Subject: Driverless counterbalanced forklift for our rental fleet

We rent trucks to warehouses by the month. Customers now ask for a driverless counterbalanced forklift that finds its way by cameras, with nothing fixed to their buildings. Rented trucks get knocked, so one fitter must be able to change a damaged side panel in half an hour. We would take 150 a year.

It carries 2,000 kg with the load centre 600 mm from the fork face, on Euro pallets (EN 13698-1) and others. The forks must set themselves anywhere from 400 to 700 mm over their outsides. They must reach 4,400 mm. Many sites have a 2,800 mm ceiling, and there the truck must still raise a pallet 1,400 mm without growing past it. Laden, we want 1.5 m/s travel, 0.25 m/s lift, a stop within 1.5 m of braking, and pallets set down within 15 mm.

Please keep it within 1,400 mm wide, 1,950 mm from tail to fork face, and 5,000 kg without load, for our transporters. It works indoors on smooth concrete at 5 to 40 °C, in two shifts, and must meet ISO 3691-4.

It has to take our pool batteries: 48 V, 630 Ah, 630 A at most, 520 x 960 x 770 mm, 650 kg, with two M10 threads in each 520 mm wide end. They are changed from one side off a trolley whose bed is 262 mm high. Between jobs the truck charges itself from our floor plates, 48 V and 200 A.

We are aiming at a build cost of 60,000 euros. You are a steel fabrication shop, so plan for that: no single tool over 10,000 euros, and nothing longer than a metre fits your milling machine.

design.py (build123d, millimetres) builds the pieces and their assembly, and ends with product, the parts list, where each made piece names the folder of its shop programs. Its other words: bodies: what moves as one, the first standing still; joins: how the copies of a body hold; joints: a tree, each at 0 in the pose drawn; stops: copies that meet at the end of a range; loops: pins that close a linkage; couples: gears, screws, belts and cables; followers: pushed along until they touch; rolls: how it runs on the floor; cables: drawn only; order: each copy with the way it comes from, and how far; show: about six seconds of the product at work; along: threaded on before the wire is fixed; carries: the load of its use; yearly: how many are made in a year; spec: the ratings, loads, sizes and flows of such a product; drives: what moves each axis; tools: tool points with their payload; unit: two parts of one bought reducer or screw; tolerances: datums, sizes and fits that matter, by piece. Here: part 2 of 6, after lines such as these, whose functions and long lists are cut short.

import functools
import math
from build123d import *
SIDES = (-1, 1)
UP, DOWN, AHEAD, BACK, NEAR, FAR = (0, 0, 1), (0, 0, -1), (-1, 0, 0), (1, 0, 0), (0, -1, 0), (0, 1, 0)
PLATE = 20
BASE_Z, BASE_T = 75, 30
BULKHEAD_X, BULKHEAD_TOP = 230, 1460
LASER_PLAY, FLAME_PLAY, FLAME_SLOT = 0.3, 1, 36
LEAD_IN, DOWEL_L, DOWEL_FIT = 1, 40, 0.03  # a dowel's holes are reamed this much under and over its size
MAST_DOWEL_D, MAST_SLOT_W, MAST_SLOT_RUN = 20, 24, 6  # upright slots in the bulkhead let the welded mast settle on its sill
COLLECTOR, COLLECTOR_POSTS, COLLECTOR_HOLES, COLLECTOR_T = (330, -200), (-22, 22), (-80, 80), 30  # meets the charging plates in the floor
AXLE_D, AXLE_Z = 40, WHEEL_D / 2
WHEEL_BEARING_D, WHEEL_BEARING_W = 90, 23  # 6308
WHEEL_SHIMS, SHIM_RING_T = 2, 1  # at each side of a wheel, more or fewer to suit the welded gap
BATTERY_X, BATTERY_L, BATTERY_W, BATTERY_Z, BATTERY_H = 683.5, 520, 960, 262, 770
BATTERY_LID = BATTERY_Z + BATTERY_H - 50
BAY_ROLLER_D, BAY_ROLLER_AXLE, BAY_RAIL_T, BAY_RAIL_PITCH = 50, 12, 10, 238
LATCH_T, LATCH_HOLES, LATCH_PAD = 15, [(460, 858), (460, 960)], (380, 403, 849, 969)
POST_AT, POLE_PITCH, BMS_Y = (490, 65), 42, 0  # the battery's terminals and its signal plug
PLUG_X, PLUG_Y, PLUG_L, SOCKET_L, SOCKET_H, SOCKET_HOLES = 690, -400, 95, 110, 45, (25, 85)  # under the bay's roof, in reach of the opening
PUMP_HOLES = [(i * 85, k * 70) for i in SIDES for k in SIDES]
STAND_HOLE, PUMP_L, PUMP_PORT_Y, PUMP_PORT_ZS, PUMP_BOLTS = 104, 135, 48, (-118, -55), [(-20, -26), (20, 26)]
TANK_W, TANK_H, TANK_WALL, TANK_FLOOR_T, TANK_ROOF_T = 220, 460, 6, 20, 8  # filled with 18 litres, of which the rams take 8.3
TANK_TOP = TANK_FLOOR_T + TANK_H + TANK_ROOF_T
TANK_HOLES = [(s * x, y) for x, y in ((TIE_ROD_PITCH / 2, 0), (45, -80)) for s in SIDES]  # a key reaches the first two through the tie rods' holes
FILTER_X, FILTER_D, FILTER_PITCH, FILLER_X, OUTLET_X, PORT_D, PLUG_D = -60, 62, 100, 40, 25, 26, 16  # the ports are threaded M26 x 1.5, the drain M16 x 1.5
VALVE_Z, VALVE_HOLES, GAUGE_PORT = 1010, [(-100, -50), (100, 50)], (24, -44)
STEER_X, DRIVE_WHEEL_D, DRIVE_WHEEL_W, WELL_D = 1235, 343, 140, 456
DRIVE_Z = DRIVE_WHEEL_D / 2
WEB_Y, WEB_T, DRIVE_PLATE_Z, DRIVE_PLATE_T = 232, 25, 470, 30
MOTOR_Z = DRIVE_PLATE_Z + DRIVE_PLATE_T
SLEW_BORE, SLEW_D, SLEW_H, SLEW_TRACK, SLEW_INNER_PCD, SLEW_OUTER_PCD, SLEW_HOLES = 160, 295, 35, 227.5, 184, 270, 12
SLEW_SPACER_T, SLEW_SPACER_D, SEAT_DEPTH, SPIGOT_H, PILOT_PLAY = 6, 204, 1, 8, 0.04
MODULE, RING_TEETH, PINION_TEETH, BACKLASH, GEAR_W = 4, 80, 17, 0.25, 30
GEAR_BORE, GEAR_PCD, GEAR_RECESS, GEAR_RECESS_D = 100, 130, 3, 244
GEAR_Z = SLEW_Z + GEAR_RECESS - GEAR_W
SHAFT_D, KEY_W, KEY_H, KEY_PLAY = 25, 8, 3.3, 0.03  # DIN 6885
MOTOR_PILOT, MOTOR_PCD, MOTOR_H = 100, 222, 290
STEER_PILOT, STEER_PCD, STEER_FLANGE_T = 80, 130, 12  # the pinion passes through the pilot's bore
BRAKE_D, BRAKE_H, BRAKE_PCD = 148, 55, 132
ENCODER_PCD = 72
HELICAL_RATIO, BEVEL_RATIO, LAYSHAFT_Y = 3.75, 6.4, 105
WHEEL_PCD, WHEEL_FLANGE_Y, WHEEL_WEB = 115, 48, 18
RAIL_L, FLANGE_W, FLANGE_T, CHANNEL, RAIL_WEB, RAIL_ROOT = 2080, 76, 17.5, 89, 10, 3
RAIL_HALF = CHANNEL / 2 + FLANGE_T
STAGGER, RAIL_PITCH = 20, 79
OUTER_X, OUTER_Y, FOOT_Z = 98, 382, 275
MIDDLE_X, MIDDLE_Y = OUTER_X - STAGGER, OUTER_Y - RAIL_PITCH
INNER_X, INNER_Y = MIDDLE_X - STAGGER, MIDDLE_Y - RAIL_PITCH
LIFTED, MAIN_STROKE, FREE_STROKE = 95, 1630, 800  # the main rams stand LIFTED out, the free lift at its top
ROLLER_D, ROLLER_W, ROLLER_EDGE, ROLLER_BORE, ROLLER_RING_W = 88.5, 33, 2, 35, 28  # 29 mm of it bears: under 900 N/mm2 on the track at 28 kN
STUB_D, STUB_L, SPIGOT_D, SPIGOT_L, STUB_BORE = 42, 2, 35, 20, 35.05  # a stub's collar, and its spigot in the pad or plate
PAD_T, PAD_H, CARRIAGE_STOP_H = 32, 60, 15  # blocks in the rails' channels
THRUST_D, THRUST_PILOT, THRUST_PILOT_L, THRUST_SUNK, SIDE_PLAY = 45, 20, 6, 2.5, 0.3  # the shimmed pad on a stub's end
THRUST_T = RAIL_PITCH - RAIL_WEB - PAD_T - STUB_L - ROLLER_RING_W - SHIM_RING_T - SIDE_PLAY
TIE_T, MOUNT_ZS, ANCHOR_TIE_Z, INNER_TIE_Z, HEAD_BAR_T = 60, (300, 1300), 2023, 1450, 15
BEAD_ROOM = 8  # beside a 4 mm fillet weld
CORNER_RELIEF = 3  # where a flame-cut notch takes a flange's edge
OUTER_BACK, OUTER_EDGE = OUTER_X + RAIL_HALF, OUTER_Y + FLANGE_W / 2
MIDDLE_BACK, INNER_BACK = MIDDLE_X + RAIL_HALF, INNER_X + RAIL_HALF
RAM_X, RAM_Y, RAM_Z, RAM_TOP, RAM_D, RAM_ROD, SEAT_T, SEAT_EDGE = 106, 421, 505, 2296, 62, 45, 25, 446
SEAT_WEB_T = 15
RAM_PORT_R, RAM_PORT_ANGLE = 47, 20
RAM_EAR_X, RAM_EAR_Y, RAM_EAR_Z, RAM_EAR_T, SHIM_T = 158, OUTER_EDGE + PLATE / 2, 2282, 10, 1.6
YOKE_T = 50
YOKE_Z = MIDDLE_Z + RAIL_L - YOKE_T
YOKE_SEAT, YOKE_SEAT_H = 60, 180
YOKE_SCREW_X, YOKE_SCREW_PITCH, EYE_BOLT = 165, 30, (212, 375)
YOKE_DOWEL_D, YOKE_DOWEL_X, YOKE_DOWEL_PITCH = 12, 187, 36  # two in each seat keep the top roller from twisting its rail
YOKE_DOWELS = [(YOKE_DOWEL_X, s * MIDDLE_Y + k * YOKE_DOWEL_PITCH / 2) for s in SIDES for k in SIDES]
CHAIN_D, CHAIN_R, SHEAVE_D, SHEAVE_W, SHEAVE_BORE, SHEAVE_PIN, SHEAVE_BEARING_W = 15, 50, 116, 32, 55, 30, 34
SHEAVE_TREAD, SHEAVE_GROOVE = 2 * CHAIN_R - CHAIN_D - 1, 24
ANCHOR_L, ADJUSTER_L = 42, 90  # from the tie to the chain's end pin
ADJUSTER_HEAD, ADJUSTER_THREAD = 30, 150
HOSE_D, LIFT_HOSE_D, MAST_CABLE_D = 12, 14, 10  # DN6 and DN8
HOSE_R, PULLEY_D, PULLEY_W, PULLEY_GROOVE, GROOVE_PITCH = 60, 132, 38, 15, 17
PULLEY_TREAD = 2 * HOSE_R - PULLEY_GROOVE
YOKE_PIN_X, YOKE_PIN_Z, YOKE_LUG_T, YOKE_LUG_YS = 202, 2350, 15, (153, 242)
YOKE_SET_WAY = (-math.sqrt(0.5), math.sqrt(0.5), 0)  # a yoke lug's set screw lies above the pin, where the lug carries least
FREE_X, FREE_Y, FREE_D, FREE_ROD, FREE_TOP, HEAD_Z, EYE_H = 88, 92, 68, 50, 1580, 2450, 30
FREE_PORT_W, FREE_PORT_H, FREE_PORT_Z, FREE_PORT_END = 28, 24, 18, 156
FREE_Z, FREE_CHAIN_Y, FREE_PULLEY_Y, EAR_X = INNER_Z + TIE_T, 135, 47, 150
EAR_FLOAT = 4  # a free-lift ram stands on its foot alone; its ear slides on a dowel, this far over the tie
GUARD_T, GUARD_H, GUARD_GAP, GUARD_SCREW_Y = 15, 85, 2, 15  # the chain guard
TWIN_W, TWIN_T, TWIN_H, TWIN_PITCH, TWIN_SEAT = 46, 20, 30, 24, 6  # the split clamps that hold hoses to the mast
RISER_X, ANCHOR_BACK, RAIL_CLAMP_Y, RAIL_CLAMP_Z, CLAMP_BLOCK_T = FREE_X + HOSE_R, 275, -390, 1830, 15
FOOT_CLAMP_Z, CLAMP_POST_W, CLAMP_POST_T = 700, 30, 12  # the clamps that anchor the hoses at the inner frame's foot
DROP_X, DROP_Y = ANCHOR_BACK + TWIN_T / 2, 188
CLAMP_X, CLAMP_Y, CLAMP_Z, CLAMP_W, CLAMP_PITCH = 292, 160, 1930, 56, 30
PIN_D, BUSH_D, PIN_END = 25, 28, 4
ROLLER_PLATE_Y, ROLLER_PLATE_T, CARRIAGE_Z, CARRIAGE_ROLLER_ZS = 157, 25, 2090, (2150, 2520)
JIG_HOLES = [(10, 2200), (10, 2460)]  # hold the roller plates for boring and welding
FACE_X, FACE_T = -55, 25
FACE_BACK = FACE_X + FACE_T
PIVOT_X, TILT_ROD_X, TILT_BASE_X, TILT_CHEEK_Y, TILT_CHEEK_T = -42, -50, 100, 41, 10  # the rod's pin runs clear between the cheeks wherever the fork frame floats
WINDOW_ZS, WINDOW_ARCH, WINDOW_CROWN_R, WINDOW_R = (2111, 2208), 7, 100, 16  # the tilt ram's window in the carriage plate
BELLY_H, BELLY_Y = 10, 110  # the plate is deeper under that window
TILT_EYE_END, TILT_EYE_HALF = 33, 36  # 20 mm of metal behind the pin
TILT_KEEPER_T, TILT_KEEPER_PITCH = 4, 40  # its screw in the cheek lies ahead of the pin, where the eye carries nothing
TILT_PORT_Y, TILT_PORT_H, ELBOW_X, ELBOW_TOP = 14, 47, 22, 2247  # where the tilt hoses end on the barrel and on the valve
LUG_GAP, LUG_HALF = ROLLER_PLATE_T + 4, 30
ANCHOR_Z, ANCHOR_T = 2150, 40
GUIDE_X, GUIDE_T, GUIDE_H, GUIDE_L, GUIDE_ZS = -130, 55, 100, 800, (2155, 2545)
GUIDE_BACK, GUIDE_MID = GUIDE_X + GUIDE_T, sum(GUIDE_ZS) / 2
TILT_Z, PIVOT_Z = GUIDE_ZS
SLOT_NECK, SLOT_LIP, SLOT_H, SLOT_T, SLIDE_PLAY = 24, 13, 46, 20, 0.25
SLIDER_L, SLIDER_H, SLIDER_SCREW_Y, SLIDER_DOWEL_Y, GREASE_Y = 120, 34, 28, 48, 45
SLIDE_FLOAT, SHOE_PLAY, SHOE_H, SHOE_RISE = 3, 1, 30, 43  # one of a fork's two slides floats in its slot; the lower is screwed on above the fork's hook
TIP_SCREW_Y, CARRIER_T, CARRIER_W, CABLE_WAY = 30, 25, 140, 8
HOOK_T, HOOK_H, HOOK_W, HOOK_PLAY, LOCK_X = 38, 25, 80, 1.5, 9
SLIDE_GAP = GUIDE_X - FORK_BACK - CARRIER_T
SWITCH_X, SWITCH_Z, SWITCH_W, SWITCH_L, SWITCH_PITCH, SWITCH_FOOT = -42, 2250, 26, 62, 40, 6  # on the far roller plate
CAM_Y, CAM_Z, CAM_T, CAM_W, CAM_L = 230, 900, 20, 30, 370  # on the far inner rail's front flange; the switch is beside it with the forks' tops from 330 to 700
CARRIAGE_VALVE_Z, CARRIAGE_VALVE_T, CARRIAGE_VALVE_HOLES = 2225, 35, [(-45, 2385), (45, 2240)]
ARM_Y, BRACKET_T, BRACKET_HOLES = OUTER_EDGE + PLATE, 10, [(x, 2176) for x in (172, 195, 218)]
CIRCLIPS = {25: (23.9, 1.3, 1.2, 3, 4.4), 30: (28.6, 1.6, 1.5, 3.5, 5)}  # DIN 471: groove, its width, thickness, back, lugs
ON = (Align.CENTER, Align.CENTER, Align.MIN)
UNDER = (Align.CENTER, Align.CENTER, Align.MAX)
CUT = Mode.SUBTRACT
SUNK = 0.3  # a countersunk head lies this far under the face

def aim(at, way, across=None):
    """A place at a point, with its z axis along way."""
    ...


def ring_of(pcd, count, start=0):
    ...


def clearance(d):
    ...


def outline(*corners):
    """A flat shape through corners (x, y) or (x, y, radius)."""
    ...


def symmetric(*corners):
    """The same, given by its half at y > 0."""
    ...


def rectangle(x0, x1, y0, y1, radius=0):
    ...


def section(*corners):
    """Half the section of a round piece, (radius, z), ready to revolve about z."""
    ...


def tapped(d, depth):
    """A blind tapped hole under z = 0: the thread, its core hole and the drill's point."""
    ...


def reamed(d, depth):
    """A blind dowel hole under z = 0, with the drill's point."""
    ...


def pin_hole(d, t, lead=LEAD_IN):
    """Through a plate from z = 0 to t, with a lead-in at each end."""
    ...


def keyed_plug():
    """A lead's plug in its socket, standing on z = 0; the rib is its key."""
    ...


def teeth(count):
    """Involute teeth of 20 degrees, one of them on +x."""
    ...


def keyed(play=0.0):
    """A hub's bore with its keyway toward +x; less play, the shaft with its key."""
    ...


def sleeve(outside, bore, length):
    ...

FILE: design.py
def make_slew_spacer():
    """Its spigots centre the bearing's inner ring on the motor's bore."""
    bore, rim, low, high, top = 38, SLEW_SPACER_D / 2, (SLEW_BORE - PILOT_PLAY) / 2, (MOTOR_PILOT - PILOT_PLAY) / 2, SLEW_SPACER_T + SPIGOT_H
    with BuildPart() as ring:
        revolve(section((bore, -SPIGOT_H), (low - LEAD_IN, -SPIGOT_H), (low, LEAD_IN - SPIGOT_H), (low, 0), (rim, 0), (rim, SLEW_SPACER_T), (high, SLEW_SPACER_T), (high, top - LEAD_IN), (high - LEAD_IN, top), (bore, top)), Axis.Z)
        with Locations(*ring_of(SLEW_INNER_PCD, SLEW_HOLES)):
            Hole(clearance(10))
    return ring.part


def gear_bore():
    """Takes the bearing's outer ring by its rim, clears its inner ring, and centres the gearbox."""
    seat, relief, floor = (SLEW_D + PILOT_PLAY) / 2, GEAR_RECESS_D / 2, GEAR_W - 2 * GEAR_RECESS
    with BuildPart() as bore:
        revolve(section((0, 0), (GEAR_BORE / 2 + LEAD_IN, 0), (GEAR_BORE / 2, LEAD_IN), (GEAR_BORE / 2, floor), (relief, floor), (relief, floor + GEAR_RECESS), (seat, floor + GEAR_RECESS), (seat, GEAR_W - 0.5), (seat + 0.5, GEAR_W), (0, GEAR_W)), Axis.Z)
    return bore.part


def make_ring_gear():
    with BuildPart() as gear:
        extrude(teeth(RING_TEETH), GEAR_W)
        add(gear_bore(), mode=CUT)
        with Locations(*ring_of(SLEW_OUTER_PCD, SLEW_HOLES)):
            Hole(10 / 2)
        with Locations(*ring_of(GEAR_PCD, 6)):
            Hole(clearance(12))
    return gear.part


def make_pinion():
    with BuildPart() as gear:
        extrude(teeth(PINION_TEETH), GEAR_W)
        extrude(keyed(), GEAR_W, mode=CUT)
    return gear.part


def make_slew_outer_ring():
    track, half = SLEW_TRACK / 2 + 0.25, SLEW_H / 2
    with BuildPart() as ring:
        revolve(section((track, 0), (SLEW_D / 2, 0, 1), (SLEW_D / 2, SLEW_H, 1), (track, SLEW_H), (track, half + 10), (track + 10, half), (track, half - 10)), Axis.Z)
        with Locations((0, 0, SLEW_H)), Locations(*ring_of(SLEW_OUTER_PCD, SLEW_HOLES)):
            CounterBoreHole(11 / 2, 17.5 / 2, 10.8)
    return ring.part


def make_slew_inner_ring():
    track, half = SLEW_TRACK / 2, SLEW_H / 2
    with BuildPart() as ring:  # the crossed rollers are drawn as one ridge
        revolve(section((SLEW_BORE / 2, 0, 1), (track - 0.25, 0), (track - 0.25, half - 10), (track, half - 10), (track + 10, half), (track, half + 10), (track - 0.25, half + 10), (track - 0.25, SLEW_H), (SLEW_BORE / 2, SLEW_H, 1)), Axis.Z)
        with Locations(*ring_of(SLEW_INNER_PCD, SLEW_HOLES)):
            Hole(10 / 2)
    return ring.part


AXLE_LINE = aim((0, 0, DRIVE_Z), FAR, BACK)
HELICAL_Z, HELICAL_W = 358, 16
INPUT_R = LAYSHAFT_Y / (1 + HELICAL_RATIO)
CROWN_R = 85
BEVEL_R = CROWN_R / BEVEL_RATIO


def gearbox_input(play=0.0):
    with BuildPart() as shaft:
        top = HELICAL_Z + HELICAL_W + play
        revolve(section((0, HELICAL_Z - play), (INPUT_R + play, HELICAL_Z - play), (INPUT_R + play, top), (20 + play / 10, top), (20 + play / 10, DRIVE_PLATE_Z), (0, DRIVE_PLATE_Z)), Axis.Z)
    return shaft.part


def gearbox_layshaft(play=0.0):
    wheel, low, top = LAYSHAFT_Y - INPUT_R - 0.3 + play, HELICAL_Z - play, HELICAL_Z + HELICAL_W + play
    with BuildPart() as shaft:
        revolve(section((0, DRIVE_Z + 58 - play), (BEVEL_R - 3 + play, DRIVE_Z + 58 - play), (BEVEL_R + play, DRIVE_Z + CROWN_R + play), (12 + play / 10, DRIVE_Z + CROWN_R + play), (12 + play / 10, low), (wheel, low), (wheel, top), (0, top)), Axis.Z)
    return shaft.part


def gearbox_output(play=0.0):
    crown, flange = LAYSHAFT_Y + BEVEL_R + 0.3 - play, WHEEL_FLANGE_Y
    with BuildPart() as shaft:
        revolve(section((0, flange - 10), (40, flange - 10), (40, flange), (72, flange), (72, flange + 22), (32 + play / 10, flange + 22), (32 + play / 10, crown), (CROWN_R + play, crown), (CROWN_R + play, 138 + play), (25 + play / 10, 138 + play), (25 + play / 10, 178 + play), (0, 178 + play)), Axis.Z)
    return shaft.part


def make_gearbox_housing():
    with BuildPart() as housing:
        with Locations(AXLE_LINE):
            with Locations((0, 0, 74)):
                Cylinder(100, 75, align=ON)
            with Locations((0, 0, 149)):
                Cone(85, 55, 42, align=ON)
        extrude(Plane.XY.offset(DRIVE_Z) * rectangle(-55, 55, 74, 165, 15), 350 - DRIVE_Z)
        with BuildSketch(Plane.XY.offset(350)):
            Circle(82)
            with Locations((0, LAYSHAFT_Y)):
                Circle(92)
        extrude(amount=GEAR_Z - 350)
        with Locations((0, 0, GEAR_Z)):
            Cylinder(GEAR_BORE / 2 - 0.03, 12, align=ON)
            with Locations(*ring_of(GEAR_PCD, 6)):
                Cylinder(12 / 2, 22, align=UNDER, mode=CUT)
        with Locations(*[aim((s * 50, 149, DRIVE_Z + s * 78), FAR) for s in SIDES]):
            Cylinder(7, 8, align=ON)  # fill and drain plugs
        add(gearbox_input(0.5), mode=CUT)
        with Locations((0, LAYSHAFT_Y)):
            add(gearbox_layshaft(0.5), mode=CUT)
        with Locations(AXLE_LINE):
            add(gearbox_output(0.5), mode=CUT)
    return housing.part


def make_gearbox_input():
    with BuildPart() as shaft:
        add(gearbox_input())
        with Locations((0, 0, DRIVE_PLATE_Z)):
            Cylinder(32, 52, align=UNDER)  # the curved-tooth coupling, which bears 0.3 of offset, is drawn as one with the shaft
        extrude(Plane.XY.offset(DRIVE_PLATE_Z) * keyed(), -52, mode=CUT)
    return shaft.part


def make_gearbox_layshaft():
    return gearbox_layshaft()


def make_gearbox_output():
    with BuildPart() as shaft:
        add(gearbox_output())
        with Locations(*ring_of(WHEEL_PCD, 5)):
            Hole(12 / 2, WHEEL_FLANGE_Y + 25)
    return shaft.part


def make_drive_wheel_centre():
    half, web = DRIVE_WHEEL_W / 2, WHEEL_FLANGE_Y - WHEEL_WEB
    with BuildPart() as centre:
        revolve(section((40.05, web), (115, web, 8), (120, -half), (135, -half), (135, half), (120, half), (115, WHEEL_FLANGE_Y, 5), (40.05, WHEEL_FLANGE_Y)), Axis.Z)
        with Locations(*ring_of(WHEEL_PCD, 5)):
            Hole(clearance(12))
    return centre.part


def make_drive_wheel_tread():
    half = DRIVE_WHEEL_W / 2
    with BuildPart() as tread:
        revolve(section((135, -half), (DRIVE_Z, 6 - half, 8), (DRIVE_Z, half - 6, 8), (135, half)), Axis.Z)
    return tread.part


def motor_frame(d, height):
    """An induction motor's frame, standing on z = 0: a plain stack between two slotted end shields."""
    r = d / 2
    with BuildPart() as frame:
        revolve(section((0, 0), (r, 0), (r, 55), (r - 5, 55), (r - 5, height - 70), (r, height - 70), (r, height, 6), (0, height)), Axis.Z)
        with Locations((0, 0, 34), (0, 0, height - 38)), PolarLocations(r, 18, 10):
            Box(10, 14, 32, mode=CUT)
        with Locations((-r - 8, 0, height - 30)):
            Box(44, 100, 36)  # terminal board
            with Locations((-6, 0, 18)), GridLocations(1, 32, 1, 3):
                Cylinder(7, 12, align=ON)
    return frame.part


def traction_rotor(play=0.0):
    r = SHAFT_D / 2 + play / 10
    with BuildPart() as rotor:
        revolve(section((0, -20), (r + 2.5, -20), (r + 2.5, 60 - play), (58 + play, 60 - play), (58 + play, MOTOR_H - 75 + play), (r + 2.5, MOTOR_H - 75 + play), (r + 2.5, MOTOR_H), (0, MOTOR_H)), Axis.Z)
    return rotor.part


def make_traction_stator():
    with BuildPart() as motor:
        add(motor_frame(196, MOTOR_H))
        Cylinder(122, 14, align=ON)
        Cylinder(MOTOR_PILOT / 2 - 0.03, 10, align=UNDER)
        with Locations(*ring_of(MOTOR_PCD, 4, 45)):
            Hole(clearance(10), 15)
        with Locations((0, 0, MOTOR_H)), Locations(*ring_of(BRAKE_PCD, 3)):
            Cylinder(6 / 2, 15, align=UNDER, mode=CUT)
        add(traction_rotor(0.5), mode=CUT)
    return motor.part


def make_traction_rotor():
    with BuildPart() as rotor:
        add(traction_rotor())
        extrude(Plane.XY.offset(-20) * keyed(KEY_PLAY), -60)
        extrude(Plane.XY.offset(MOTOR_H) * keyed(KEY_PLAY), 28)
        with Locations((0, 0, MOTOR_H)):
            Cylinder(6, BRAKE_H + 18, align=ON)  # for the encoder
    return rotor.part


def make_brake_body():
    with BuildPart() as brake:
        revolve(section((22, 10.3), (BRAKE_D / 2, 10.3), (BRAKE_D / 2, BRAKE_H, 2), (22, BRAKE_H)), Axis.Z)
        with Locations(*ring_of(BRAKE_PCD, 3)):
            Cylinder(5.5, 10.3, align=ON)
            Hole(3.2)
        with Locations((0, 0, BRAKE_H)), Locations(*ring_of(ENCODER_PCD, 2, 90)):
            Cylinder(4 / 2, 12, align=UNDER, mode=CUT)
    return brake.part


def make_brake_disc():
    with BuildPart() as disc:
        revolve(section((0, 0.15), (58, 0.15), (58, 10.15), (21, 10.15), (21, 25), (0, 25)), Axis.Z)
        extrude(keyed(), 25, mode=CUT)
    return disc.part


def make_motor_encoder():
    with BuildPart() as encoder:
        Cylinder(42, 3, align=ON)
        Cylinder(29, 32, align=ON)
        Cylinder(6.1, 20, align=ON, mode=CUT)
        with Locations((0, 0, 32)), GridLocations(1, 28, 1, 2):
            add(keyed_plug())
        with Locations(*ring_of(ENCODER_PCD, 2, 90)):
            Hole(clearance(4))
    return encoder.part


def make_steering_motor():
    with BuildPart() as case:  # planetary stages below, the motor and its encoder above
        revolve(section((17.55, -25), (STEER_PILOT / 2 - 0.03, -25), (STEER_PILOT / 2 - 0.03, 0), (48, 0), (48, 105), (56, 110), (56, 245, 5), (36, 245), (36, 275, 4), (0, 275), (0, 50.2), (30.2, 50.2), (30.2, 29.8), (17.55, 29.8)), Axis.Z)
        with Locations((0, 0, 128), (0, 0, 148), (0, 0, 220)), PolarLocations(56, 6):
            Box(8, 34, 9, mode=CUT)
        with BuildSketch():
            RectangleRounded(110, 110, 10, rotation=45)
            Circle(40, mode=CUT)
            with Locations(*ring_of(STEER_PCD, 4)):
                Circle(clearance(8), mode=CUT)
        extrude(amount=STEER_FLANGE_T)
        with Locations((0, 0, 275)), GridLocations(36, 1, 2, 1):
            add(keyed_plug())
    return case.part


def make_steering_shaft():
    seat, (groove, width, *_) = GEAR_Z + GEAR_W - MOTOR_Z, CIRCLIPS[SHAFT_D]
    end, r = seat - GEAR_W, (SHAFT_D - KEY_PLAY) / 2
    with BuildPart() as shaft:
        revolve(section((0, 50), (30, 50), (30, 30), (17.5, 30), (17.5, seat + KEY_PLAY), (r, seat + KEY_PLAY), (r, end), (groove / 2, end), (groove / 2, end - width), (r, end - width), (r, end - 5), (0, end - 5)), Axis.Z)
        extrude(Plane.XY.offset(seat) * keyed(KEY_PLAY), 2 - GEAR_W)
    return shaft.part


# ---------------------------------------------------------------- battery and oil supply

def make_battery():
    half, lid = BATTERY_L / 2, BATTERY_LID - BATTERY_Z
    with BuildPart() as battery:
        Box(BATTERY_L, BATTERY_W, lid, align=ON)
        for s in SIDES:  # end walls with lifting holes
            extrude(Plane.XZ.offset(s * (BATTERY_W / 2 - 4)) * outline((-half, lid), (half, lid), (half, BATTERY_H, 38), (-half, BATTERY_H, 38)), 4, both=True)
        with Locations(*[aim((s * 155, 0, BATTERY_H - 27), FAR) for s in SIDES]):
            Hole(12)
        with Locations(*[aim((x - BATTERY_X, s * BATTERY_W / 2, z - BATTERY_Z), (0, s, 0)) for x, z in LATCH_HOLES for s in SIDES]):
            Cylinder(10 / 2, 20, align=UNDER, mode=CUT)
        with Locations((POST_AT[0] - BATTERY_X, POST_AT[1], lid)), GridLocations(POLE_PITCH, 1, 2, 1):
            Cylinder(12, 22, align=ON)
        with Locations((POST_AT[0] - BATTERY_X, BMS_Y, lid)):
            add(keyed_plug())
    return battery.part


def make_battery_plug():
    with BuildPart() as pair_of_halves:  # the socket is screwed down; the plug and its grip pull out toward -x
        extrude(rectangle(0, SOCKET_L, -48, 48, 4), -SOCKET_H)
        extrude(Plane.XY.offset(-4) * rectangle(-PLUG_L, 5, -44, 44, 4), 8 - SOCKET_H)
        with BuildSketch(Plane.XY.offset(-30)):
            add(rectangle(-PLUG_L, -5, -92, -30, 12))
            add(rectangle(12 - PLUG_L, -17, -80, -44, 6), mode=CUT)
        extrude(amount=-11)
        with Locations(*[(x, 0) for x in SOCKET_HOLES]):
            Hole(clearance(8))
    return pair_of_halves.part


def make_bay_roller():
    length = BAY_RAIL_PITCH - BAY_RAIL_T
    with BuildPart() as roller:
        Cylinder(BAY_ROLLER_D / 2, length - 16)
        Cylinder(10, length - 1)
        Cylinder(BAY_ROLLER_AXLE / 2, BAY_RAIL_PITCH - 0.5)
    return roller.part


def make_pump_motor():
    with BuildPart() as motor:
        add(motor_frame(180, 320))
        extrude(rectangle(-98, 98, -91, 91, 12), 14)
        with Locations(*PUMP_HOLES):
            Hole(clearance(8), 15)
        Cylinder(16.05, 8, align=ON, mode=CUT)  # for the pump's pilot and tang
        with Locations(*PUMP_BOLTS):
            Cylinder(10 / 2, 20, align=ON, mode=CUT)
        with Locations((0, 0, 320)):
            add(keyed_plug())  # of the speed and temperature sensors
    return motor.part


def make_gear_pump():
    with BuildPart() as pump:
        Cylinder(16, 7, align=ON)
        extrude(rectangle(-36, 36, -42, 42, 16), -PUMP_L)
        with Locations(*[aim((0, PUMP_PORT_Y, z), FAR) for z in PUMP_PORT_ZS]):
            Cylinder(16, 8, align=UNDER)  # ports G3/4 and G1/2
        with Locations(*PUMP_BOLTS):
            Hole(clearance(10))
    return pump.part


def make_oil_tank():
    with BuildPart() as shell:
        with BuildSketch():
            RectangleRounded(TANK_W, TANK_W, 2 * TANK_WALL)
            RectangleRounded(TANK_W - 2 * TANK_WALL, TANK_W - 2 * TANK_WALL, TANK_WALL, mode=CUT)
        extrude(amount=TANK_H)
    return shell.part


def tank_end():
    half = TANK_W / 2 + TANK_WALL
    return rectangle(-half, half, -half, half, 3 * TANK_WALL)


def make_tank_floor():
    with BuildPart() as plate:
        extrude(tank_end(), TANK_FLOOR_T)
        with Locations((-OUTLET_X, 0)):
            Hole(PLUG_D / 2)
        with Locations((OUTLET_X, 0)):
            Hole(PORT_D / 2)
        with Locations(*[aim((x, y, 0), DOWN) for x, y in TANK_HOLES]):
            add(tapped(8, 10), mode=CUT)
    return plate.part


def make_tank_roof():
    with BuildPart() as plate:
        extrude(tank_end(), TANK_ROOF_T)
        with Locations((FILLER_X, 0)):
            Hole(PORT_D / 2)
        with Locations((FILTER_X, 0)):
            Hole(FILTER_D / 2 + 1)  # also for cleaning
            with GridLocations(1, FILTER_PITCH, 1, 2):
                Hole(6 / 2)
    return plate.part


def make_tank_outlet():
    with BuildPart() as outlet:  # screwed in from below, on its own seal; the strainer's mesh is drawn as cross holes
        revolve(section((0, -130), (12, -130, 2), (12, -16), (PORT_D / 2, -16), (PORT_D / 2, 0), (16, 0), (16, 20), (9.5, 20), (9.5, -126), (0, -126)), Axis.Z)
        extrude(Plane.XY.offset(2) * hexagon(32), 10)
        Cylinder(9.5, 20, align=ON, mode=CUT)
        with Locations(*[aim((0, 0, -z), FAR) for z in range(40, 120, 22)]):
            Hole(7)
    return outlet.part


def make_drain_plug():
    with BuildPart() as plug:
        Cylinder(PLUG_D / 2, 12, align=UNDER)
        Cylinder(10.5, 3, align=ON)
        extrude(Plane.XY.offset(3) * hexagon(8), -7.5, mode=CUT)
    return plug.part


def make_breather_cap():
    with BuildPart() as cap:
        revolve(section((9.5, -12), (PORT_D / 2, -12), (PORT_D / 2, 0), (17, 0), (17, 10), (24, 10), (24, 36, 4), (0, 36), (0, 28), (9.5, 28)), Axis.Z)
    return cap.part


def make_return_filter():
    r, foot = FILTER_D / 2, TANK_FLOOR_T + 50 - TANK_TOP
    with BuildPart() as head:  # the cartridge comes out under the screw lid, and the drop tube ends under the oil; its seal is in its flange
        revolve(section((10.5, foot), (12.5, foot), (12.5, -160), (r, -150), (r, 0), (41, 0), (41, 46), (43, 46), (43, 58, 3), (0, 58), (0, 44), (r - 3, 44), (r - 3, -148), (10.5, -156)), Axis.Z)
        extrude(Plane.XY.offset(58) * hexagon(24), 8)
        with BuildSketch():
            SlotCenterToCenter(FILTER_PITCH, 18, rotation=90)
            Circle(r, mode=CUT)
            with GridLocations(1, FILTER_PITCH, 1, 2):
                Circle(clearance(6), mode=CUT)
        extrude(amount=8)
        with Locations(aim((0, -35, 30), NEAR)):
            Cylinder(12, 8, align=ON)
        with Locations(aim((0, 0, 30), NEAR)):
            Cylinder(6.5, 43, align=ON, mode=CUT)
    return head.part


def make_pressure_sensor():
    with BuildPart() as sensor:
        Cylinder(14 / 2, 12, align=UNDER)
        extrude(hexagon(22), 10)
        Cylinder(10, 55, align=ON)
        with Locations((0, 0, 55)):
            add(keyed_plug())
    return sensor.part


def make_valve_block():
    with BuildPart() as block:  # relief, check, lowering and diverter valves
        Box(230, 130, 70, align=ON)
        with Locations((0, 0, 70)), GridLocations(48, 1, 4, 1):
            Cylinder(18, 50, align=ON)
            Cylinder(8, 58, align=ON)
        with Locations(*VALVE_HOLES):
            Hole(clearance(8))
        with Locations((*GAUGE_PORT, 70)):
            Cylinder(14 / 2, 14, align=UNDER, mode=CUT)
    return block.part


def make_charging_collector():
    with BuildPart() as collector:  # hangs under the base plate; its two posts stand up through it
        extrude(rectangle(-70, 70, -100, 100, 10), -COLLECTOR_T)
        with Locations((0, 0, -COLLECTOR_T)), GridLocations(1, 80, 1, 2):
            Box(110, 40, 8, align=UNDER)  # sprung contacts
        with Locations(*[(0, y) for y in COLLECTOR_POSTS]):
            Cylinder(11, BASE_T + 15, align=ON)
        with Locations(*[(0, y) for y in COLLECTOR_HOLES]):
            Hole(clearance(8))
    return collector.part


# ---------------------------------------------------------------- mast

def make_mast_rail():
    half, web = CHANNEL / 2, RAIL_WEB / 2
    with BuildPart() as rail:
        extrude(symmetric((-RAIL_HALF, FLANGE_W / 2), (-half, FLANGE_W / 2), (-half, web, RAIL_ROOT), (half, web, RAIL_ROOT), (half, FLANGE_W / 2), (RAIL_HALF, FLANGE_W / 2)), RAIL_L)
    return rail.part


def make_stub_pad():
    """Fills the channel under a roller's stub, and leads its 28 kN into both flanges."""
    with BuildPart() as bar:
        Box(CHANNEL, PAD_H, PAD_T, align=ON)
        chamfer(bar.faces().sort_by(Axis.Z)[0].edges().filter_by(Axis.Y), RAIL_ROOT)  # clear of the rail's roots
        with Locations((STAGGER, 0)):
            Hole(STUB_BORE / 2)
    return bar.part


def make_carriage_stop():
    """Keeps the carriage in its rails if the forks are set down on a rack with the mast still up."""
    with BuildPart() as bar:
        Box(CHANNEL - 4 * RAIL_ROOT, CARRIAGE_STOP_H, 25, align=ON)
    return bar.part


def make_roller_stub():
    """Its spigot carries the roller's moment, at 120 N/mm2; the weld at the spigot's end only keeps it in."""
    spigot, seat, end = SPIGOT_D / 2, ROLLER_BORE / 2 + 0.01, STUB_L + ROLLER_RING_W
    with BuildPart() as shaft:
        revolve(section((0, -SPIGOT_L), (spigot - LEAD_IN, -SPIGOT_L), (spigot, LEAD_IN - SPIGOT_L), (spigot, 0), (STUB_D / 2, 0), (STUB_D / 2, STUB_L), (seat, STUB_L), (seat, end - LEAD_IN), (seat - LEAD_IN, end), (0, end)), Axis.Z)
        with Locations((0, 0, end)):
            Cylinder(THRUST_PILOT / 2, THRUST_PILOT_L + 1, align=UNDER, mode=CUT)
        with Locations((0, 0, end - THRUST_PILOT_L - 1)):
            add(tapped(8, 12), mode=CUT)
    return shaft.part


def make_thrust_pad():
    """Slides on the next rail's greased web and takes the side load, 6 kN at 5 N/mm2; it also keeps the roller on its stub."""
    pilot, rim, bore, head, cone = THRUST_PILOT / 2 - 0.05, THRUST_D / 2, clearance(8), 9.3, THRUST_T - THRUST_SUNK + SUNK
    with BuildPart() as pad:
        revolve(section((bore, -THRUST_PILOT_L), (pilot - 0.5, -THRUST_PILOT_L), (pilot, 0.5 - THRUST_PILOT_L), (pilot, 0), (rim, 0), (rim, THRUST_T - 1), (rim - 1, THRUST_T), (head, THRUST_T), (head, cone), (bore, cone - head + bore)), Axis.Z)
    return pad.part


def make_thrust_shim():
    """More or fewer of them set a frame's side play, at build and after wear."""
    return sleeve(28, THRUST_PILOT, SHIM_RING_T)


def inner_ring(bore, track, width):
    """Of a rolling bearing."""
    with BuildPart() as ring:  # its balls or rollers are drawn as one ridge
        revolve(section((bore / 2, 0), (track / 2 - 2, 0), (track / 2 - 2, width / 4), (track / 2 + 2, width / 4), (track / 2 + 2, 0.75 * width), (track / 2 - 2, 0.75 * width), (track / 2 - 2, width), (bore / 2, width)), Axis.Z)
    return ring.part


def outer_ring(outside, track, width, edge=1, over=0):
    """over: how far it stands out beyond its inner ring."""
    lip, groove, low, high = track / 2 - 1.7, track / 2 + 2.05, width / 4 - 0.05, 0.75 * width + 0.05
    with BuildPart() as ring:
        revolve(section((lip, 0), (outside / 2, 0, edge), (outside / 2, width + over, edge), (lip, width + over), (lip, high), (groove, high), (groove, low), (lip, low)), Axis.Z)
    return ring.part


def make_roller_inner_ring():
    return inner_ring(ROLLER_BORE, 52, ROLLER_RING_W)


def make_mast_roller():
    """The thrust pad lies sunk in it, so that the tread has the flange's whole width."""
    return outer_ring(ROLLER_D, 52, ROLLER_RING_W, ROLLER_EDGE, ROLLER_W - ROLLER_RING_W)


def make_wheel_inner_ring():
    return inner_ring(AXLE_D, 65, WHEEL_BEARING_W)


def make_wheel_outer_ring():
    return outer_ring(WHEEL_BEARING_D, 65, WHEEL_BEARING_W)


def make_sheave_inner_ring():
    return inner_ring(SHEAVE_PIN, 43, SHEAVE_BEARING_W)


def make_sheave_outer_ring():
    with BuildPart() as ring:
        add(outer_ring(SHEAVE_BORE, 43, SHEAVE_BEARING_W))
        split(bisect_by=Plane.XY.offset(1))
        split(bisect_by=Plane.XY.offset(SHEAVE_BEARING_W - 1), keep=Keep.BOTTOM)
    return ring.part


def make_mounting_tie():
    """Its holes are drilled after welding, from one jig that lies on both ties and stops on the rails' feet."""
    inside = OUTER_Y - FLANGE_W / 2
    with BuildPart() as tie:
        extrude(symmetric((205, inside, 3), (OUTER_BACK, inside), (OUTER_BACK, OUTER_EDGE), (BULKHEAD_X, OUTER_EDGE, 5)), TIE_T)
        with Locations(*[aim((BULKHEAD_X, s * OUTER_Y, TIE_T / 2), BACK) for s in SIDES]):
            add(tapped(20, 35), mode=CUT)
        with Locations(aim((BULKHEAD_X, 0, TIE_T / 2), BACK)):
            Hole((MAST_DOWEL_D - DOWEL_FIT) / 2)
    return tie.part

def make_anchor_tie():
    inside = OUTER_Y - FLANGE_W / 2
    with BuildPart() as tie:
        extrude(symmetric((205, inside, 3), (OUTER_BACK, inside), (OUTER_BACK, OUTER_EDGE), (205, OUTER_EDGE), (ANCHOR_BACK, 255, 30)), TIE_T)
        with Locations(*[(YOKE_PIN_X + CHAIN_R, s * INNER_Y) for s in SIDES]):
            Hole(clearance(16))
        with Locations(*[aim((ANCHOR_BACK, s * DROP_Y, TIE_T / 2), BACK) for s in SIDES]):
            add(tapped(6, 13), mode=CUT)
    return tie.part


def make_tie_cheek():
    front, ledge = OUTER_BACK - FLANGE_T, RAM_EAR_Z - SHIM_T
    with BuildPart() as plate:
        extrude(outline((front, ANCHOR_TIE_Z), (192, ANCHOR_TIE_Z, 8), (229, 2160), (310, 2205), (310, 2278, 4), (190, 2290), (182, ledge), (front, ledge)), PLATE)
        with Locations(aim((RAM_EAR_X, ledge, PLATE / 2), FAR)):
            add(tapped(8, 17), mode=CUT)
        with Locations(*BRACKET_HOLES):
            Hole(8 / 2)
        with Locations((180, 2093), (180, 2129)):
            Hole(6 / 2)
    return plate.part


def make_top_tie():
    with BuildPart() as bar:
        Box(PLATE, 70, 2 * OUTER_EDGE, align=ON)
    return bar.part


def make_clamp_hanger():
    with BuildPart() as plate:
        extrude(outline((225, ANCHOR_TIE_Z), (CLAMP_X - 22, CLAMP_Z - 28, 5), (CLAMP_X + 22, CLAMP_Z - 28, 5), (CLAMP_X + 22, CLAMP_Z + 25, 5), (272, ANCHOR_TIE_Z)), 8)
        with Locations((CLAMP_X + 12, CLAMP_Z)), GridLocations(1, CLAMP_PITCH, 1, 2):
            Hole(6 / 2)
    return plate.part


def make_hose_clamp():
    with BuildPart() as clamp:
        Box(44, CLAMP_W, 50)
        with GridLocations(1, TWIN_PITCH, 1, 2):
            Hole(LIFT_HOSE_D / 2 + 0.3)
        with Locations(*[aim((12, 0, s * CLAMP_PITCH / 2), FAR) for s in SIDES]):
            Hole(clearance(6))
    return clamp.part


def make_twin_clamp():
    with BuildPart() as clamp:  # it opens, so that hoses go in with their ends on; its two halves are drawn as one
        Box(TWIN_H, TWIN_W, TWIN_T, align=ON)
        with Locations(*[aim((0, s * TWIN_PITCH / 2, TWIN_T / 2), BACK) for s in SIDES]):
            Hole(LIFT_HOSE_D / 2 + 0.3)
        with Locations((0, 0, TWIN_T)):
            CounterBoreHole(clearance(6), 5.3, TWIN_SEAT)
    return clamp.part


def make_clamp_block():
    with BuildPart() as block:
        Box(TWIN_H, TWIN_W, CLAMP_BLOCK_T, align=ON)
        Hole(6 / 2)
    return block.part


def make_clamp_post():
    """Stands on the inner foot, and keeps the rising hoses out of the carriage's way."""
    with BuildPart() as bar:
        Box(CLAMP_POST_T, CLAMP_POST_W, FOOT_CLAMP_Z + TWIN_H / 2 - FREE_Z, align=(Align.MIN, Align.CENTER, Align.MIN))
        with Locations(aim((0, 0, FOOT_CLAMP_Z - FREE_Z), AHEAD)):
            Hole(6 / 2)
    return bar.part


def make_ram_seat():
    with BuildPart() as seat:
        extrude(outline((OUTER_X - CHANNEL / 2, OUTER_Y + RAIL_WEB / 2, RAIL_ROOT + 1), (OUTER_X + CHANNEL / 2, OUTER_Y + RAIL_WEB / 2, RAIL_ROOT + 1), (OUTER_X + CHANNEL / 2, SEAT_EDGE, 10), (OUTER_X - CHANNEL / 2, SEAT_EDGE, 10)), SEAT_T)
        with Locations((RAM_X, RAM_Y)):
            Hole(25 / 2)
        with Locations(aim((RAM_X, SEAT_EDGE, SEAT_T / 2), FAR)):
            Cylinder(8 / 2, SEAT_EDGE - RAM_Y, align=UNDER, mode=CUT)
    return seat.part


def make_seat_web():
    with BuildPart() as plate:
        extrude(rectangle(OUTER_X - CHANNEL / 2, OUTER_X + CHANNEL / 2, FOOT_Z, RAM_Z - SEAT_T), SEAT_WEB_T)
    return plate.part


def make_middle_tie():
    inside, outside = MIDDLE_Y - FLANGE_W / 2, MIDDLE_Y + FLANGE_W / 2 - BEAD_ROOM
    with BuildPart() as tie:
        extrude(symmetric((178, inside, 3), (MIDDLE_BACK, inside), (MIDDLE_BACK, outside), (200, outside, 15)), TIE_T)
    return tie.part


def make_yoke_seat():
    """Narrower than the flange, and welded to it all round with a 4 mm fillet, which carries the yoke's 2.4 kN m at 28 N/mm2."""
    with BuildPart() as seat:
        Box(YOKE_SEAT, YOKE_SEAT, YOKE_SEAT_H, align=(Align.MIN, Align.CENTER, Align.MAX))
        with Locations((YOKE_SCREW_X - MIDDLE_BACK, 0)), GridLocations(1, YOKE_SCREW_PITCH, 1, 2):
            add(tapped(16, 34), mode=CUT)
        with Locations((YOKE_DOWEL_X - MIDDLE_BACK, 0)), GridLocations(1, YOKE_DOWEL_PITCH, 1, 2):
            add(reamed(YOKE_DOWEL_D - DOWEL_FIT, 22), mode=CUT)
    return seat.part


def make_yoke():
    """Lies close over the rims of its sheaves and pulleys, so that a slack chain or hose stays in its groove."""
    inside, outside, front = MIDDLE_Y - FLANGE_W / 2 + 1, MIDDLE_Y + FLANGE_W / 2 - 1, MIDDLE_BACK + BEAD_ROOM
    neck, finger, edge = OUTER_EDGE + 5, RAM_Y - 25, OUTER_EDGE + 45
    with BuildPart() as yoke:  # it stands clear of the seats' upper beads, and its fingers reach round the outer rails to the rams
        extrude(symmetric((180, 150), (165, 158), (165, inside - 6), (front, inside), (front, outside - 4), (165, outside), (165, neck, 3), (134, neck, 3), (134, finger, 5), (80, finger, 10), (80, edge, 25), (225, edge, 50), (285, edge - 70, 50)), YOKE_T)
        with Locations(*[(RAM_X, s * RAM_Y) for s in SIDES], *[(YOKE_SCREW_X, s * MIDDLE_Y + k * YOKE_SCREW_PITCH / 2) for s in SIDES for k in SIDES]):
            Hole(clearance(16))
        with Locations(*YOKE_DOWELS):
            Hole((YOKE_DOWEL_D + DOWEL_FIT) / 2)
        with Locations(*[(EYE_BOLT[0], s * EYE_BOLT[1]) for s in SIDES]):
            Hole(16 / 2)
    return yoke.part


def set_screw_hole(way, t):
    """M6, from a lug's bore to its edge, for the screw that keeps the pin from turning."""
    with BuildPart() as hole:
        with Locations(aim((0, 0, t / 2), way)):
            Cylinder(6 / 2, LUG_HALF + 5, align=ON)
    return hole.part


def make_yoke_lug():
    top = YOKE_Z - YOKE_PIN_Z
    with BuildPart() as lug:
        extrude(outline((-32, -38, 25), (34, -38, 25), (50, top), (-14, top), (-14, 31, 6), (-32, 13, 6)), YOKE_LUG_T)
        add(pin_hole(SHEAVE_PIN + LASER_PLAY, YOKE_LUG_T), mode=CUT)
        add(set_screw_hole(YOKE_SET_WAY, YOKE_LUG_T), mode=CUT)
    return lug.part


INNER_TIE_SEAT = INNER_Y - FLANGE_W / 2, INNER_Y + FLANGE_W / 2 - BEAD_ROOM, INNER_BACK - FLANGE_T + BEAD_ROOM  # tie and bead stay clear of the rollers


def make_inner_foot():
    inside, outside, flange = INNER_TIE_SEAT
    with BuildPart() as tie:  # its tongues carry the free-lift rams
        extrude(symmetric((138, 58, 12), (62, 58, 12), (62, 126, 12), (flange, 126, 3), (flange, inside), (INNER_BACK, inside), (INNER_BACK, outside), (175, outside, 15)), TIE_T)
        with Locations(*[(INNER_BACK, s * inside) for s in SIDES]):
            Hole(CORNER_RELIEF)
        with Locations(*[aim((FREE_X, s * FREE_Y, 0), DOWN) for s in SIDES]):
            CounterSinkHole(clearance(12), 27.5 / 2, counter_sink_angle=90)
        with Locations(*[(YOKE_PIN_X - CHAIN_R, s * INNER_Y) for s in SIDES]):
            Hole(16 / 2)
    return tie.part


def make_inner_tie():
    inside, outside, flange = INNER_TIE_SEAT
    floor, (start, end) = RISER_X + TWIN_T / 2, (FREE_PULLEY_Y + s * (TWIN_W / 2 + 3) for s in SIDES)
    with BuildPart() as tie:  # slim at its ends, where it passes the yoke's sheaves; the hose clamps lie in its two notches
        extrude(symmetric((138, start), (floor, start, 2), (floor, end, 2), (125, end), (125, 110), (flange, 135), (flange, inside), (INNER_BACK, inside), (INNER_BACK, outside), (132, outside), (132, 163), (160, 152), (175, 143)), TIE_T)
        with Locations(*[(INNER_BACK, s * inside) for s in SIDES]):
            Hole(CORNER_RELIEF)
        with Locations(*[(FREE_X + CHAIN_R, s * FREE_CHAIN_Y) for s in SIDES]):
            Hole(clearance(16))
        with Locations(*[(EAR_X, s * FREE_Y, TIE_T) for s in SIDES]):
            add(reamed(10 - DOWEL_FIT, 22), mode=CUT)
        with Locations(*[aim((floor, s * FREE_PULLEY_Y, TIE_T / 2), AHEAD) for s in SIDES]):
            Hole(6 / 2)
    return tie.part


def make_inner_head():
    with BuildPart() as bar:
        Box(HEAD_BAR_T, 60, 2 * INNER_Y - FLANGE_W, align=ON)
    return bar.part


def make_switch_cam():
    with BuildPart() as bar:
        Box(CAM_T, CAM_W, CAM_L, align=ON)
    return bar.part


def make_chain_sheave():
    bore, tread, half, groove = SHEAVE_BORE / 2 - 0.01, SHEAVE_TREAD / 2, SHEAVE_W / 2, SHEAVE_GROOVE / 2
    side = [(bore, half - 0.5), (bore + 0.5, half), (SHEAVE_D / 2 - 1, half), (SHEAVE_D / 2, half - 1), (SHEAVE_D / 2, groove), (tread, groove)]
    with BuildPart() as sheave:
        revolve(section(*side, *[(r, -z) for r, z in side[::-1]]), Axis.Z)
    return sheave.part


def make_hose_pulley():
    bore, rim, tread, half = SHEAVE_PIN / 2 + 0.1, PULLEY_D / 2, PULLEY_TREAD / 2, PULLEY_W / 2
    inner, outer = (GROOVE_PITCH - PULLEY_GROOVE) / 2, (GROOVE_PITCH + PULLEY_GROOVE) / 2
    side = [(bore, half - 0.5), (bore + 0.5, half), (rim - 0.5, half), (rim, half - 0.5), (rim, outer), (tread, outer), (tread, inner), (rim, inner)]
    with BuildPart() as pulley:  # a groove for each hose
        revolve(section(*side, *[(r, -z) for r, z in side[::-1]]), Axis.Z)
    return pulley.part


def make_chain_guard():
    """Stands on the free-lift rods, close over the rims of sheaves and pulleys, so that a slack chain or hose stays in its groove."""
    pulley, sheave, leg, end = PULLEY_D / 2 + GUARD_GAP, SHEAVE_D / 2 + GUARD_GAP, FREE_ROD / 2 - 1, FREE_CHAIN_Y + SHEAVE_W / 2
    half = [(FREE_Y - leg, pulley), (FREE_Y - leg, EYE_H), (FREE_Y + leg, EYE_H), (FREE_Y + leg, sheave), (end, sheave), (end, GUARD_H, 12)]
    with BuildPart() as guard:
        extrude(outline(*half, *[(-y, *rest) for y, *rest in half[::-1]]), GUARD_T)
        with Locations(*[aim((s * (FREE_Y + GUARD_SCREW_Y), GUARD_H, GUARD_T / 2), FAR) for s in SIDES]):
            Hole(clearance(6))
    return guard.part


def make_pulley_spacer():
    return sleeve(40, SHEAVE_PIN + 0.3, 2 * FREE_PULLEY_Y - PULLEY_W - 1)


def pin(d, grip):
    """Ground shaft with a circlip groove at each end of its grip."""
    groove, width, *_ = CIRCLIPS[d]
    end = grip / 2 + PIN_END
    side = [(d / 2, grip / 2), (groove / 2, grip / 2), (groove / 2, grip / 2 + width), (d / 2, grip / 2 + width), (d / 2, end - 0.7), (d / 2 - 0.7, end), (0, end)]
    with BuildPart() as shaft:
        revolve(section(*side, *[(r, -z) for r, z in side[::-1]]), Axis.Z)
    return shaft.part


YOKE_GRIP = YOKE_LUG_YS[1] + YOKE_LUG_T - YOKE_LUG_YS[0] + 0.4
YOKE_PIN_Y = (sum(YOKE_LUG_YS) + YOKE_LUG_T) / 2
HEAD_GRIP = 2 * FREE_CHAIN_Y + SHEAVE_BEARING_W
PIVOT_GRIP = LUG_GAP + 2 * PLATE + 0.4
PIVOT_Y = ROLLER_PLATE_Y + ROLLER_PLATE_T / 2
TILT_GRIP = 2 * (TILT_CHEEK_Y + TILT_CHEEK_T)


def make_yoke_pin():
    return pin(SHEAVE_PIN, YOKE_GRIP)


def make_head_shaft():
    return pin(SHEAVE_PIN, HEAD_GRIP)


def make_pivot_pin():
    return pin(PIN_D, PIVOT_GRIP)


def make_tilt_pin():
    with BuildPart() as shaft:
        Cylinder(PIN_D / 2, TILT_GRIP)
        chamfer(shaft.edges().filter_by(GeomType.CIRCLE), 1)
        with Locations((0, 0, TILT_GRIP / 2)):  # for the keeper's screw, and for a puller
            add(tapped(5, 12), mode=CUT)
    return shaft.part


def make_tilt_keeper():
    with BuildPart() as plate:
        with BuildSketch():
            with Locations((-TILT_KEEPER_PITCH / 2, 0)):
                SlotCenterToCenter(TILT_KEEPER_PITCH, 30)
        extrude(amount=TILT_KEEPER_T)
        with Locations((0, 0, TILT_KEEPER_T), (-TILT_KEEPER_PITCH, 0, TILT_KEEPER_T)):
            CounterSinkHole(clearance(5), 11.8 / 2, counter_sink_angle=90)
    return plate.part


def barrel(outside, bore, rod, length, gland, room):
    """A cylinder's tube, standing on z = 0; room is the piston's length and its stroke."""
    with BuildPart() as tube:
        revolve(section((0, 0), (outside / 2, 0), (outside / 2, length - 2), (outside / 2 - 2, length), (rod / 2 + 0.05, length), (rod / 2 + 0.05, length - gland), (bore / 2, length - gland), (bore / 2, length - gland - room), (0, length - gland - room)), Axis.Z)
    return tube.part


def plunger(bore, rod, start, piston, end):
    with BuildPart() as shaft:
        revolve(section((0, start), (bore / 2 - 0.05, start), (bore / 2 - 0.05, start + piston), (rod / 2, start + piston), (rod / 2, end), (0, end)), Axis.Z)
    return shaft.part


GLAND, PISTON = 60, 50


def make_main_ram_barrel():
    with BuildPart() as ram:
        add(barrel(RAM_D, 52, RAM_ROD, RAM_TOP - RAM_Z, GLAND, MAIN_STROKE + PISTON))
        Cylinder(12.4, SEAT_T - 2, align=UNDER)
        with Locations((RAM_PORT_R, 0, 10)):
            Cylinder(11, 40, align=ON)  # port with its hose-burst valve
            Box(2 * RAM_PORT_R - RAM_D - 12, 20, 20, align=(Align.MAX, Align.CENTER, Align.MIN))
        extrude(Plane.XY.offset(RAM_EAR_Z - RAM_Z) * symmetric((28, 9), (62, 21, 5)), RAM_EAR_T)  # the ear holds its top against buckling
        with Locations(*[Rot(0, 0, -s * RAM_PORT_ANGLE) * Pos(RAM_EAR_X - RAM_X, s * (RAM_EAR_Y - RAM_Y), RAM_EAR_Z - RAM_Z) for s in SIDES]):
            Cylinder(clearance(8), RAM_EAR_T, align=ON, mode=CUT)
        for z in range(65, 1100, 315):  # band clamps
            revolve(Plane.XZ * rectangle(RAM_D / 2 - 1, RAM_D / 2 + 0.8, z, z + 8), Axis.Z)
    return ram.part


def make_main_ram_rod():
    with BuildPart() as rod:
        add(plunger(52, RAM_ROD, RAM_TOP - RAM_Z - GLAND - PISTON - MAIN_STROKE + LIFTED, PISTON, YOKE_Z - RAM_Z))
        with Locations((0, 0, YOKE_Z - RAM_Z)):
            Cylinder(16 / 2, 36, align=UNDER, mode=CUT)
    return rod.part


def make_free_ram_barrel():
    with BuildPart() as ram:
        add(barrel(FREE_D, 58, FREE_ROD, FREE_TOP - FREE_Z, GLAND, FREE_STROKE + PISTON))
        extrude(Plane.XY.offset(INNER_TIE_Z + TIE_T + EAR_FLOAT - FREE_Z) * symmetric((31, 14), (EAR_X - FREE_X + 14, 14, 8)), 12)
        with Locations((EAR_X - FREE_X, 0)):
            Hole(clearance(10))
        with Locations((FREE_ROD / 2, 0, FREE_PORT_Z)):
            Box(FREE_PORT_END - FREE_X - FREE_ROD / 2, FREE_PORT_W, FREE_PORT_H, align=(Align.MIN, Align.CENTER, Align.CENTER))  # port with its hose-burst valve
        Cylinder(12 / 2, 25, align=ON, mode=CUT)
    return ram.part


def make_free_ram_rod():
    eye = HEAD_Z - FREE_Z
    with BuildPart() as rod:
        add(plunger(58, FREE_ROD, FREE_TOP - FREE_Z - GLAND - PISTON, PISTON, eye - EYE_H))
        extrude(Plane.XZ * outline((-28, eye - EYE_H), (28, eye - EYE_H), (28, eye + EYE_H, 20), (-28, eye + EYE_H, 20)), FREE_ROD / 2 + 0.5, both=True)
        with Locations(aim((0, 0, eye), FAR)):
            Hole(SHEAVE_PIN / 2 + 0.05)
        with Locations((0, 0, eye)):
            Cylinder(8 / 2, EYE_H, align=ON, mode=CUT)
        with Locations(*[(0, s * GUARD_SCREW_Y, eye + EYE_H) for s in SIDES]):
            Cylinder(6 / 2, 12, align=UNDER, mode=CUT)
    return rod.part


def make_chain_anchor():
    with BuildPart() as anchor:
        Cylinder(16 / 2, 36, align=UNDER)
        with BuildSketch():
            RegularPolygon(12, 6, major_radius=False)
        extrude(amount=12)
        with Locations((0, 0, 12)):
            Box(18, 22, ANCHOR_L - 12, align=ON)
    return anchor.part


def make_chain_adjuster():
    """Between its two nuts it takes up 45 mm, which is 2 % of the longest chain."""
    with BuildPart() as bolt:
        with Locations((0, 0, ADJUSTER_L - ADJUSTER_HEAD)):
            Cylinder(16 / 2, ADJUSTER_THREAD, align=UNDER)
            Box(18, 22, ADJUSTER_HEAD, align=ON)
    return bolt.part


def make_eye_bolt():
    with BuildPart() as bolt:
        Cylinder(16 / 2, 27, align=UNDER)
        chamfer(bolt.faces().sort_by(Axis.Z)[0].edges(), 1.2)
        Cylinder(17.5, 5.4, align=ON)
        with Locations((0, 0, 5.4)):
            Cone(17.1, 3.9, 6.6, align=ON)
        with Locations(Location((0, 0, 30.5), (90, 0, 0))):
            Torus(24.5, 7)
    return bolt.part


# ---------------------------------------------------------------- carriage and forks

def make_roller_plate():
    with BuildPart() as plate:
        extrude(outline((FACE_X, CARRIAGE_Z), (94, CARRIAGE_Z, 20), (94, PIVOT_Z + 30, 20), (PIVOT_X - 28, PIVOT_Z + 30, 25), (PIVOT_X - 28, PIVOT_Z - 28, 15), (FACE_X, PIVOT_Z - 55)), ROLLER_PLATE_T)
        with Locations(*[(INNER_X, z) for z in CARRIAGE_ROLLER_ZS]):
            Hole(STUB_BORE / 2)
        with Locations((PIVOT_X, PIVOT_Z)):
            Hole(BUSH_D / 2)
        with Locations(*JIG_HOLES):
            Hole(clearance(6))
        with Locations(*[aim((SWITCH_X, SWITCH_Z + k * SWITCH_PITCH / 2, 0), DOWN) for k in SIDES]):
            add(tapped(5, 13), mode=CUT)
    return plate.part


def make_carriage_plate():
    """The tilt ram bends it between the roller plates, so the ram's window is arched and has no sharp corner."""
    low, high = WINDOW_ZS
    edge = [(BELLY_Y, CARRIAGE_Z - BELLY_H), (ROLLER_PLATE_Y, CARRIAGE_Z), (ROLLER_PLATE_Y, 2480)]
    side = [(TILT_CHEEK_Y, low + WINDOW_ARCH, WINDOW_R), (TILT_CHEEK_Y, high - WINDOW_ARCH, WINDOW_R)]
    with BuildPart() as plate:
        extrude(outline(*edge, *[(-y, z) for y, z in edge[::-1]]), FACE_T)
        extrude(outline((0, low, WINDOW_CROWN_R), *side, (0, high, WINDOW_CROWN_R), *[(-y, z, r) for y, z, r in side[::-1]]), FACE_T, mode=CUT)
        extrude(rectangle(-36, 36, GUIDE_MID - 52, GUIDE_MID + 8, 10), FACE_T, mode=CUT)  # for hoses
        with Locations(*CARRIAGE_VALVE_HOLES):
            Hole(clearance(8))
    return plate.part


def make_tilt_cheek():
    """Two of them hold the load's moment, 41.5 kN on the pin; no screw breaks the eye."""
    with BuildPart() as plate:
        extrude(Pos(0, TILT_Z) * symmetric((FACE_BACK, 60), (TILT_BASE_X - 20, TILT_EYE_HALF), (TILT_BASE_X + TILT_EYE_END, TILT_EYE_HALF, 15)), TILT_CHEEK_T)
        with Locations((TILT_BASE_X, TILT_Z)):
            add(pin_hole(PIN_D + LASER_PLAY, TILT_CHEEK_T), mode=CUT)
        with Locations((TILT_BASE_X - TILT_KEEPER_PITCH, TILT_Z)):
            Hole(5 / 2)
    return plate.part


def make_anchor_block():
    length = 57 - FACE_BACK
    with BuildPart() as block:
        Box(length, 2 * (ROLLER_PLATE_Y - FREE_CHAIN_Y), ANCHOR_T, align=(Align.MIN, Align.CENTER, Align.MIN))
        with Locations((FREE_X - CHAIN_R - FACE_BACK, 0)):
            Hole(16 / 2)
    return block.part


def make_pivot_bush():
    return sleeve(BUSH_D + 0.06, PIN_D + 0.06, ROLLER_PLATE_T)


def lug(reach):
    with BuildPart() as plate:
        extrude(outline((-reach, -LUG_HALF), (26, -LUG_HALF, 18), (26, LUG_HALF, 18), (-reach, LUG_HALF)), PLATE)
        add(pin_hole(PIN_D + LASER_PLAY, PLATE), mode=CUT)
        add(set_screw_hole(FAR, PLATE), mode=CUT)
    return plate.part


def make_pivot_lug():
    return lug(PIVOT_X - GUIDE_BACK)


def make_tilt_lug():
    return lug(TILT_ROD_X - GUIDE_BACK)


def make_tilt_barrel():
    with BuildPart() as ram:
        with Locations((0, 0, 16)):
            add(barrel(70, 60, 30, 90, 22, 60))
        extrude(Plane.XZ * outline((-20, -20, 19), (20, -20, 19), (20, 20), (-20, 20)), TILT_CHEEK_Y - 0.5, both=True)
        with Locations(aim((0, 0, 0), FAR)):
            Hole(PIN_D / 2 + 0.05)
        extrude(Plane.XY.offset(-10) * rectangle(19, 42, -24, 24), 32)  # both ports lie over the pin, where the barrel moves least
        with Locations(*[aim((TILT_PORT_H, s * TILT_PORT_Y, 0), BACK) for s in SIDES]):
            Cylinder(8, 6, align=UNDER)
        with Locations((37, 0, 20)):
            Cylinder(4, 62, align=ON)  # pipe to the rod's side
        with Locations(aim((32, 0, 80), BACK)):
            Cylinder(7, 12, align=ON)
    return ram.part


def make_tilt_rod():
    eye = TILT_BASE_X - TILT_ROD_X
    with BuildPart() as rod:
        add(plunger(60, 30, 38, 18, eye - 27.5))
        extrude(Plane.XZ * outline((-20, eye - 28), (20, eye - 28), (20, eye + 20, 19), (-20, eye + 20, 19)), LUG_GAP / 2 - 0.5, both=True)
        with Locations(aim((0, 0, eye), FAR)):
            Hole(PIN_D / 2 + 0.05)
    return rod.part


def make_fork_guide():
    with BuildPart() as guide:
        Box(GUIDE_L, GUIDE_H, GUIDE_T, align=UNDER)
        Box(GUIDE_L, SLOT_NECK, SLOT_LIP, align=UNDER, mode=CUT)
        with Locations((0, 0, -SLOT_LIP)):
            Box(GUIDE_L, SLOT_H, SLOT_T, align=UNDER, mode=CUT)
    return guide.part


def grease_ways(y, z, way, length):
    """From a nipple at each end of a slide, at y and z, to its sliding faces."""
    with BuildPart() as ways:
        for s in SIDES:
            with Locations(aim((s * SLIDER_L / 2, y, z), (s, 0, 0))):
                add(tapped(6, 15))
            with Locations(aim((s * GREASE_Y, y, z), way)):
                Cylinder(3.2 / 2, length, align=ON)
    return ways.part


SLIDER_GREASE, SHOE_GREASE = (0, -SLIDE_GAP - SLOT_LIP / 2), (-SHOE_RISE, -SLIDE_GAP / 2)
CLOSE_NECK, LOOSE_NECK, LOOSE_HEAD = SLOT_NECK - 2 * SLIDE_PLAY, SLOT_NECK - 2 * SLIDE_FLOAT, SLOT_H - 2 * SLIDE_FLOAT


def slide_dowels(y):
    """The two blind holes by which a slide carries its fork."""
    with BuildPart() as holes:
        with Locations(*[(s * SLIDER_DOWEL_Y, y) for s in SIDES]):
            add(reamed(10 + DOWEL_FIT, 18))
    return holes.part


def upper_slide(neck, head):
    """Its head pulls on the guide's lips; +y is down."""
    with BuildPart() as slider:
        Box(SLIDER_L, SLIDER_H, SLIDE_GAP - SLIDE_PLAY, align=UNDER)
        Box(SLIDER_L, neck, SLIDE_GAP + SLOT_LIP + SLIDE_PLAY, align=UNDER)
        with Locations((0, 0, -SLIDE_GAP - SLOT_LIP - SLIDE_PLAY)):
            Box(SLIDER_L, head, SLOT_T - 1, align=UNDER)
        with GridLocations(2 * SLIDER_SCREW_Y, 1, 2, 1):
            add(tapped(12, 28), mode=CUT)
        add(grease_ways(*SLIDER_GREASE, FAR, SLOT_NECK), mode=CUT)
    return slider.part


def lower_slide(neck):
    """It pushes on the guide's face; its head only keeps the fork in."""
    top, low, half, head = -SHOE_RISE - SHOE_H / 2, -SHOE_RISE + SHOE_H / 2, neck / 2, LOOSE_HEAD / 2
    hook, face, lip, back = CARRIER_T - HOOK_T - 2, SLIDE_PLAY - SLIDE_GAP, -SLIDE_GAP - SLOT_LIP - SHOE_PLAY, SHOE_PLAY - SLIDE_GAP - SLOT_LIP - SLOT_T
    with BuildPart() as shoe:
        extrude(Plane.YZ * outline((top, 0), (top, face), (-half, face), (-half, lip), (-head, lip), (-head, back), (head, back), (head, lip), (half, lip), (half, face), (head, face), (head, hook), (low, hook), (low, 0)), SLIDER_L / 2, both=True)
        with Locations(*[(s * SLIDER_SCREW_Y, -SHOE_RISE) for s in SIDES]):
            Hole(12 / 2, SLIDE_GAP)
    return shoe.part
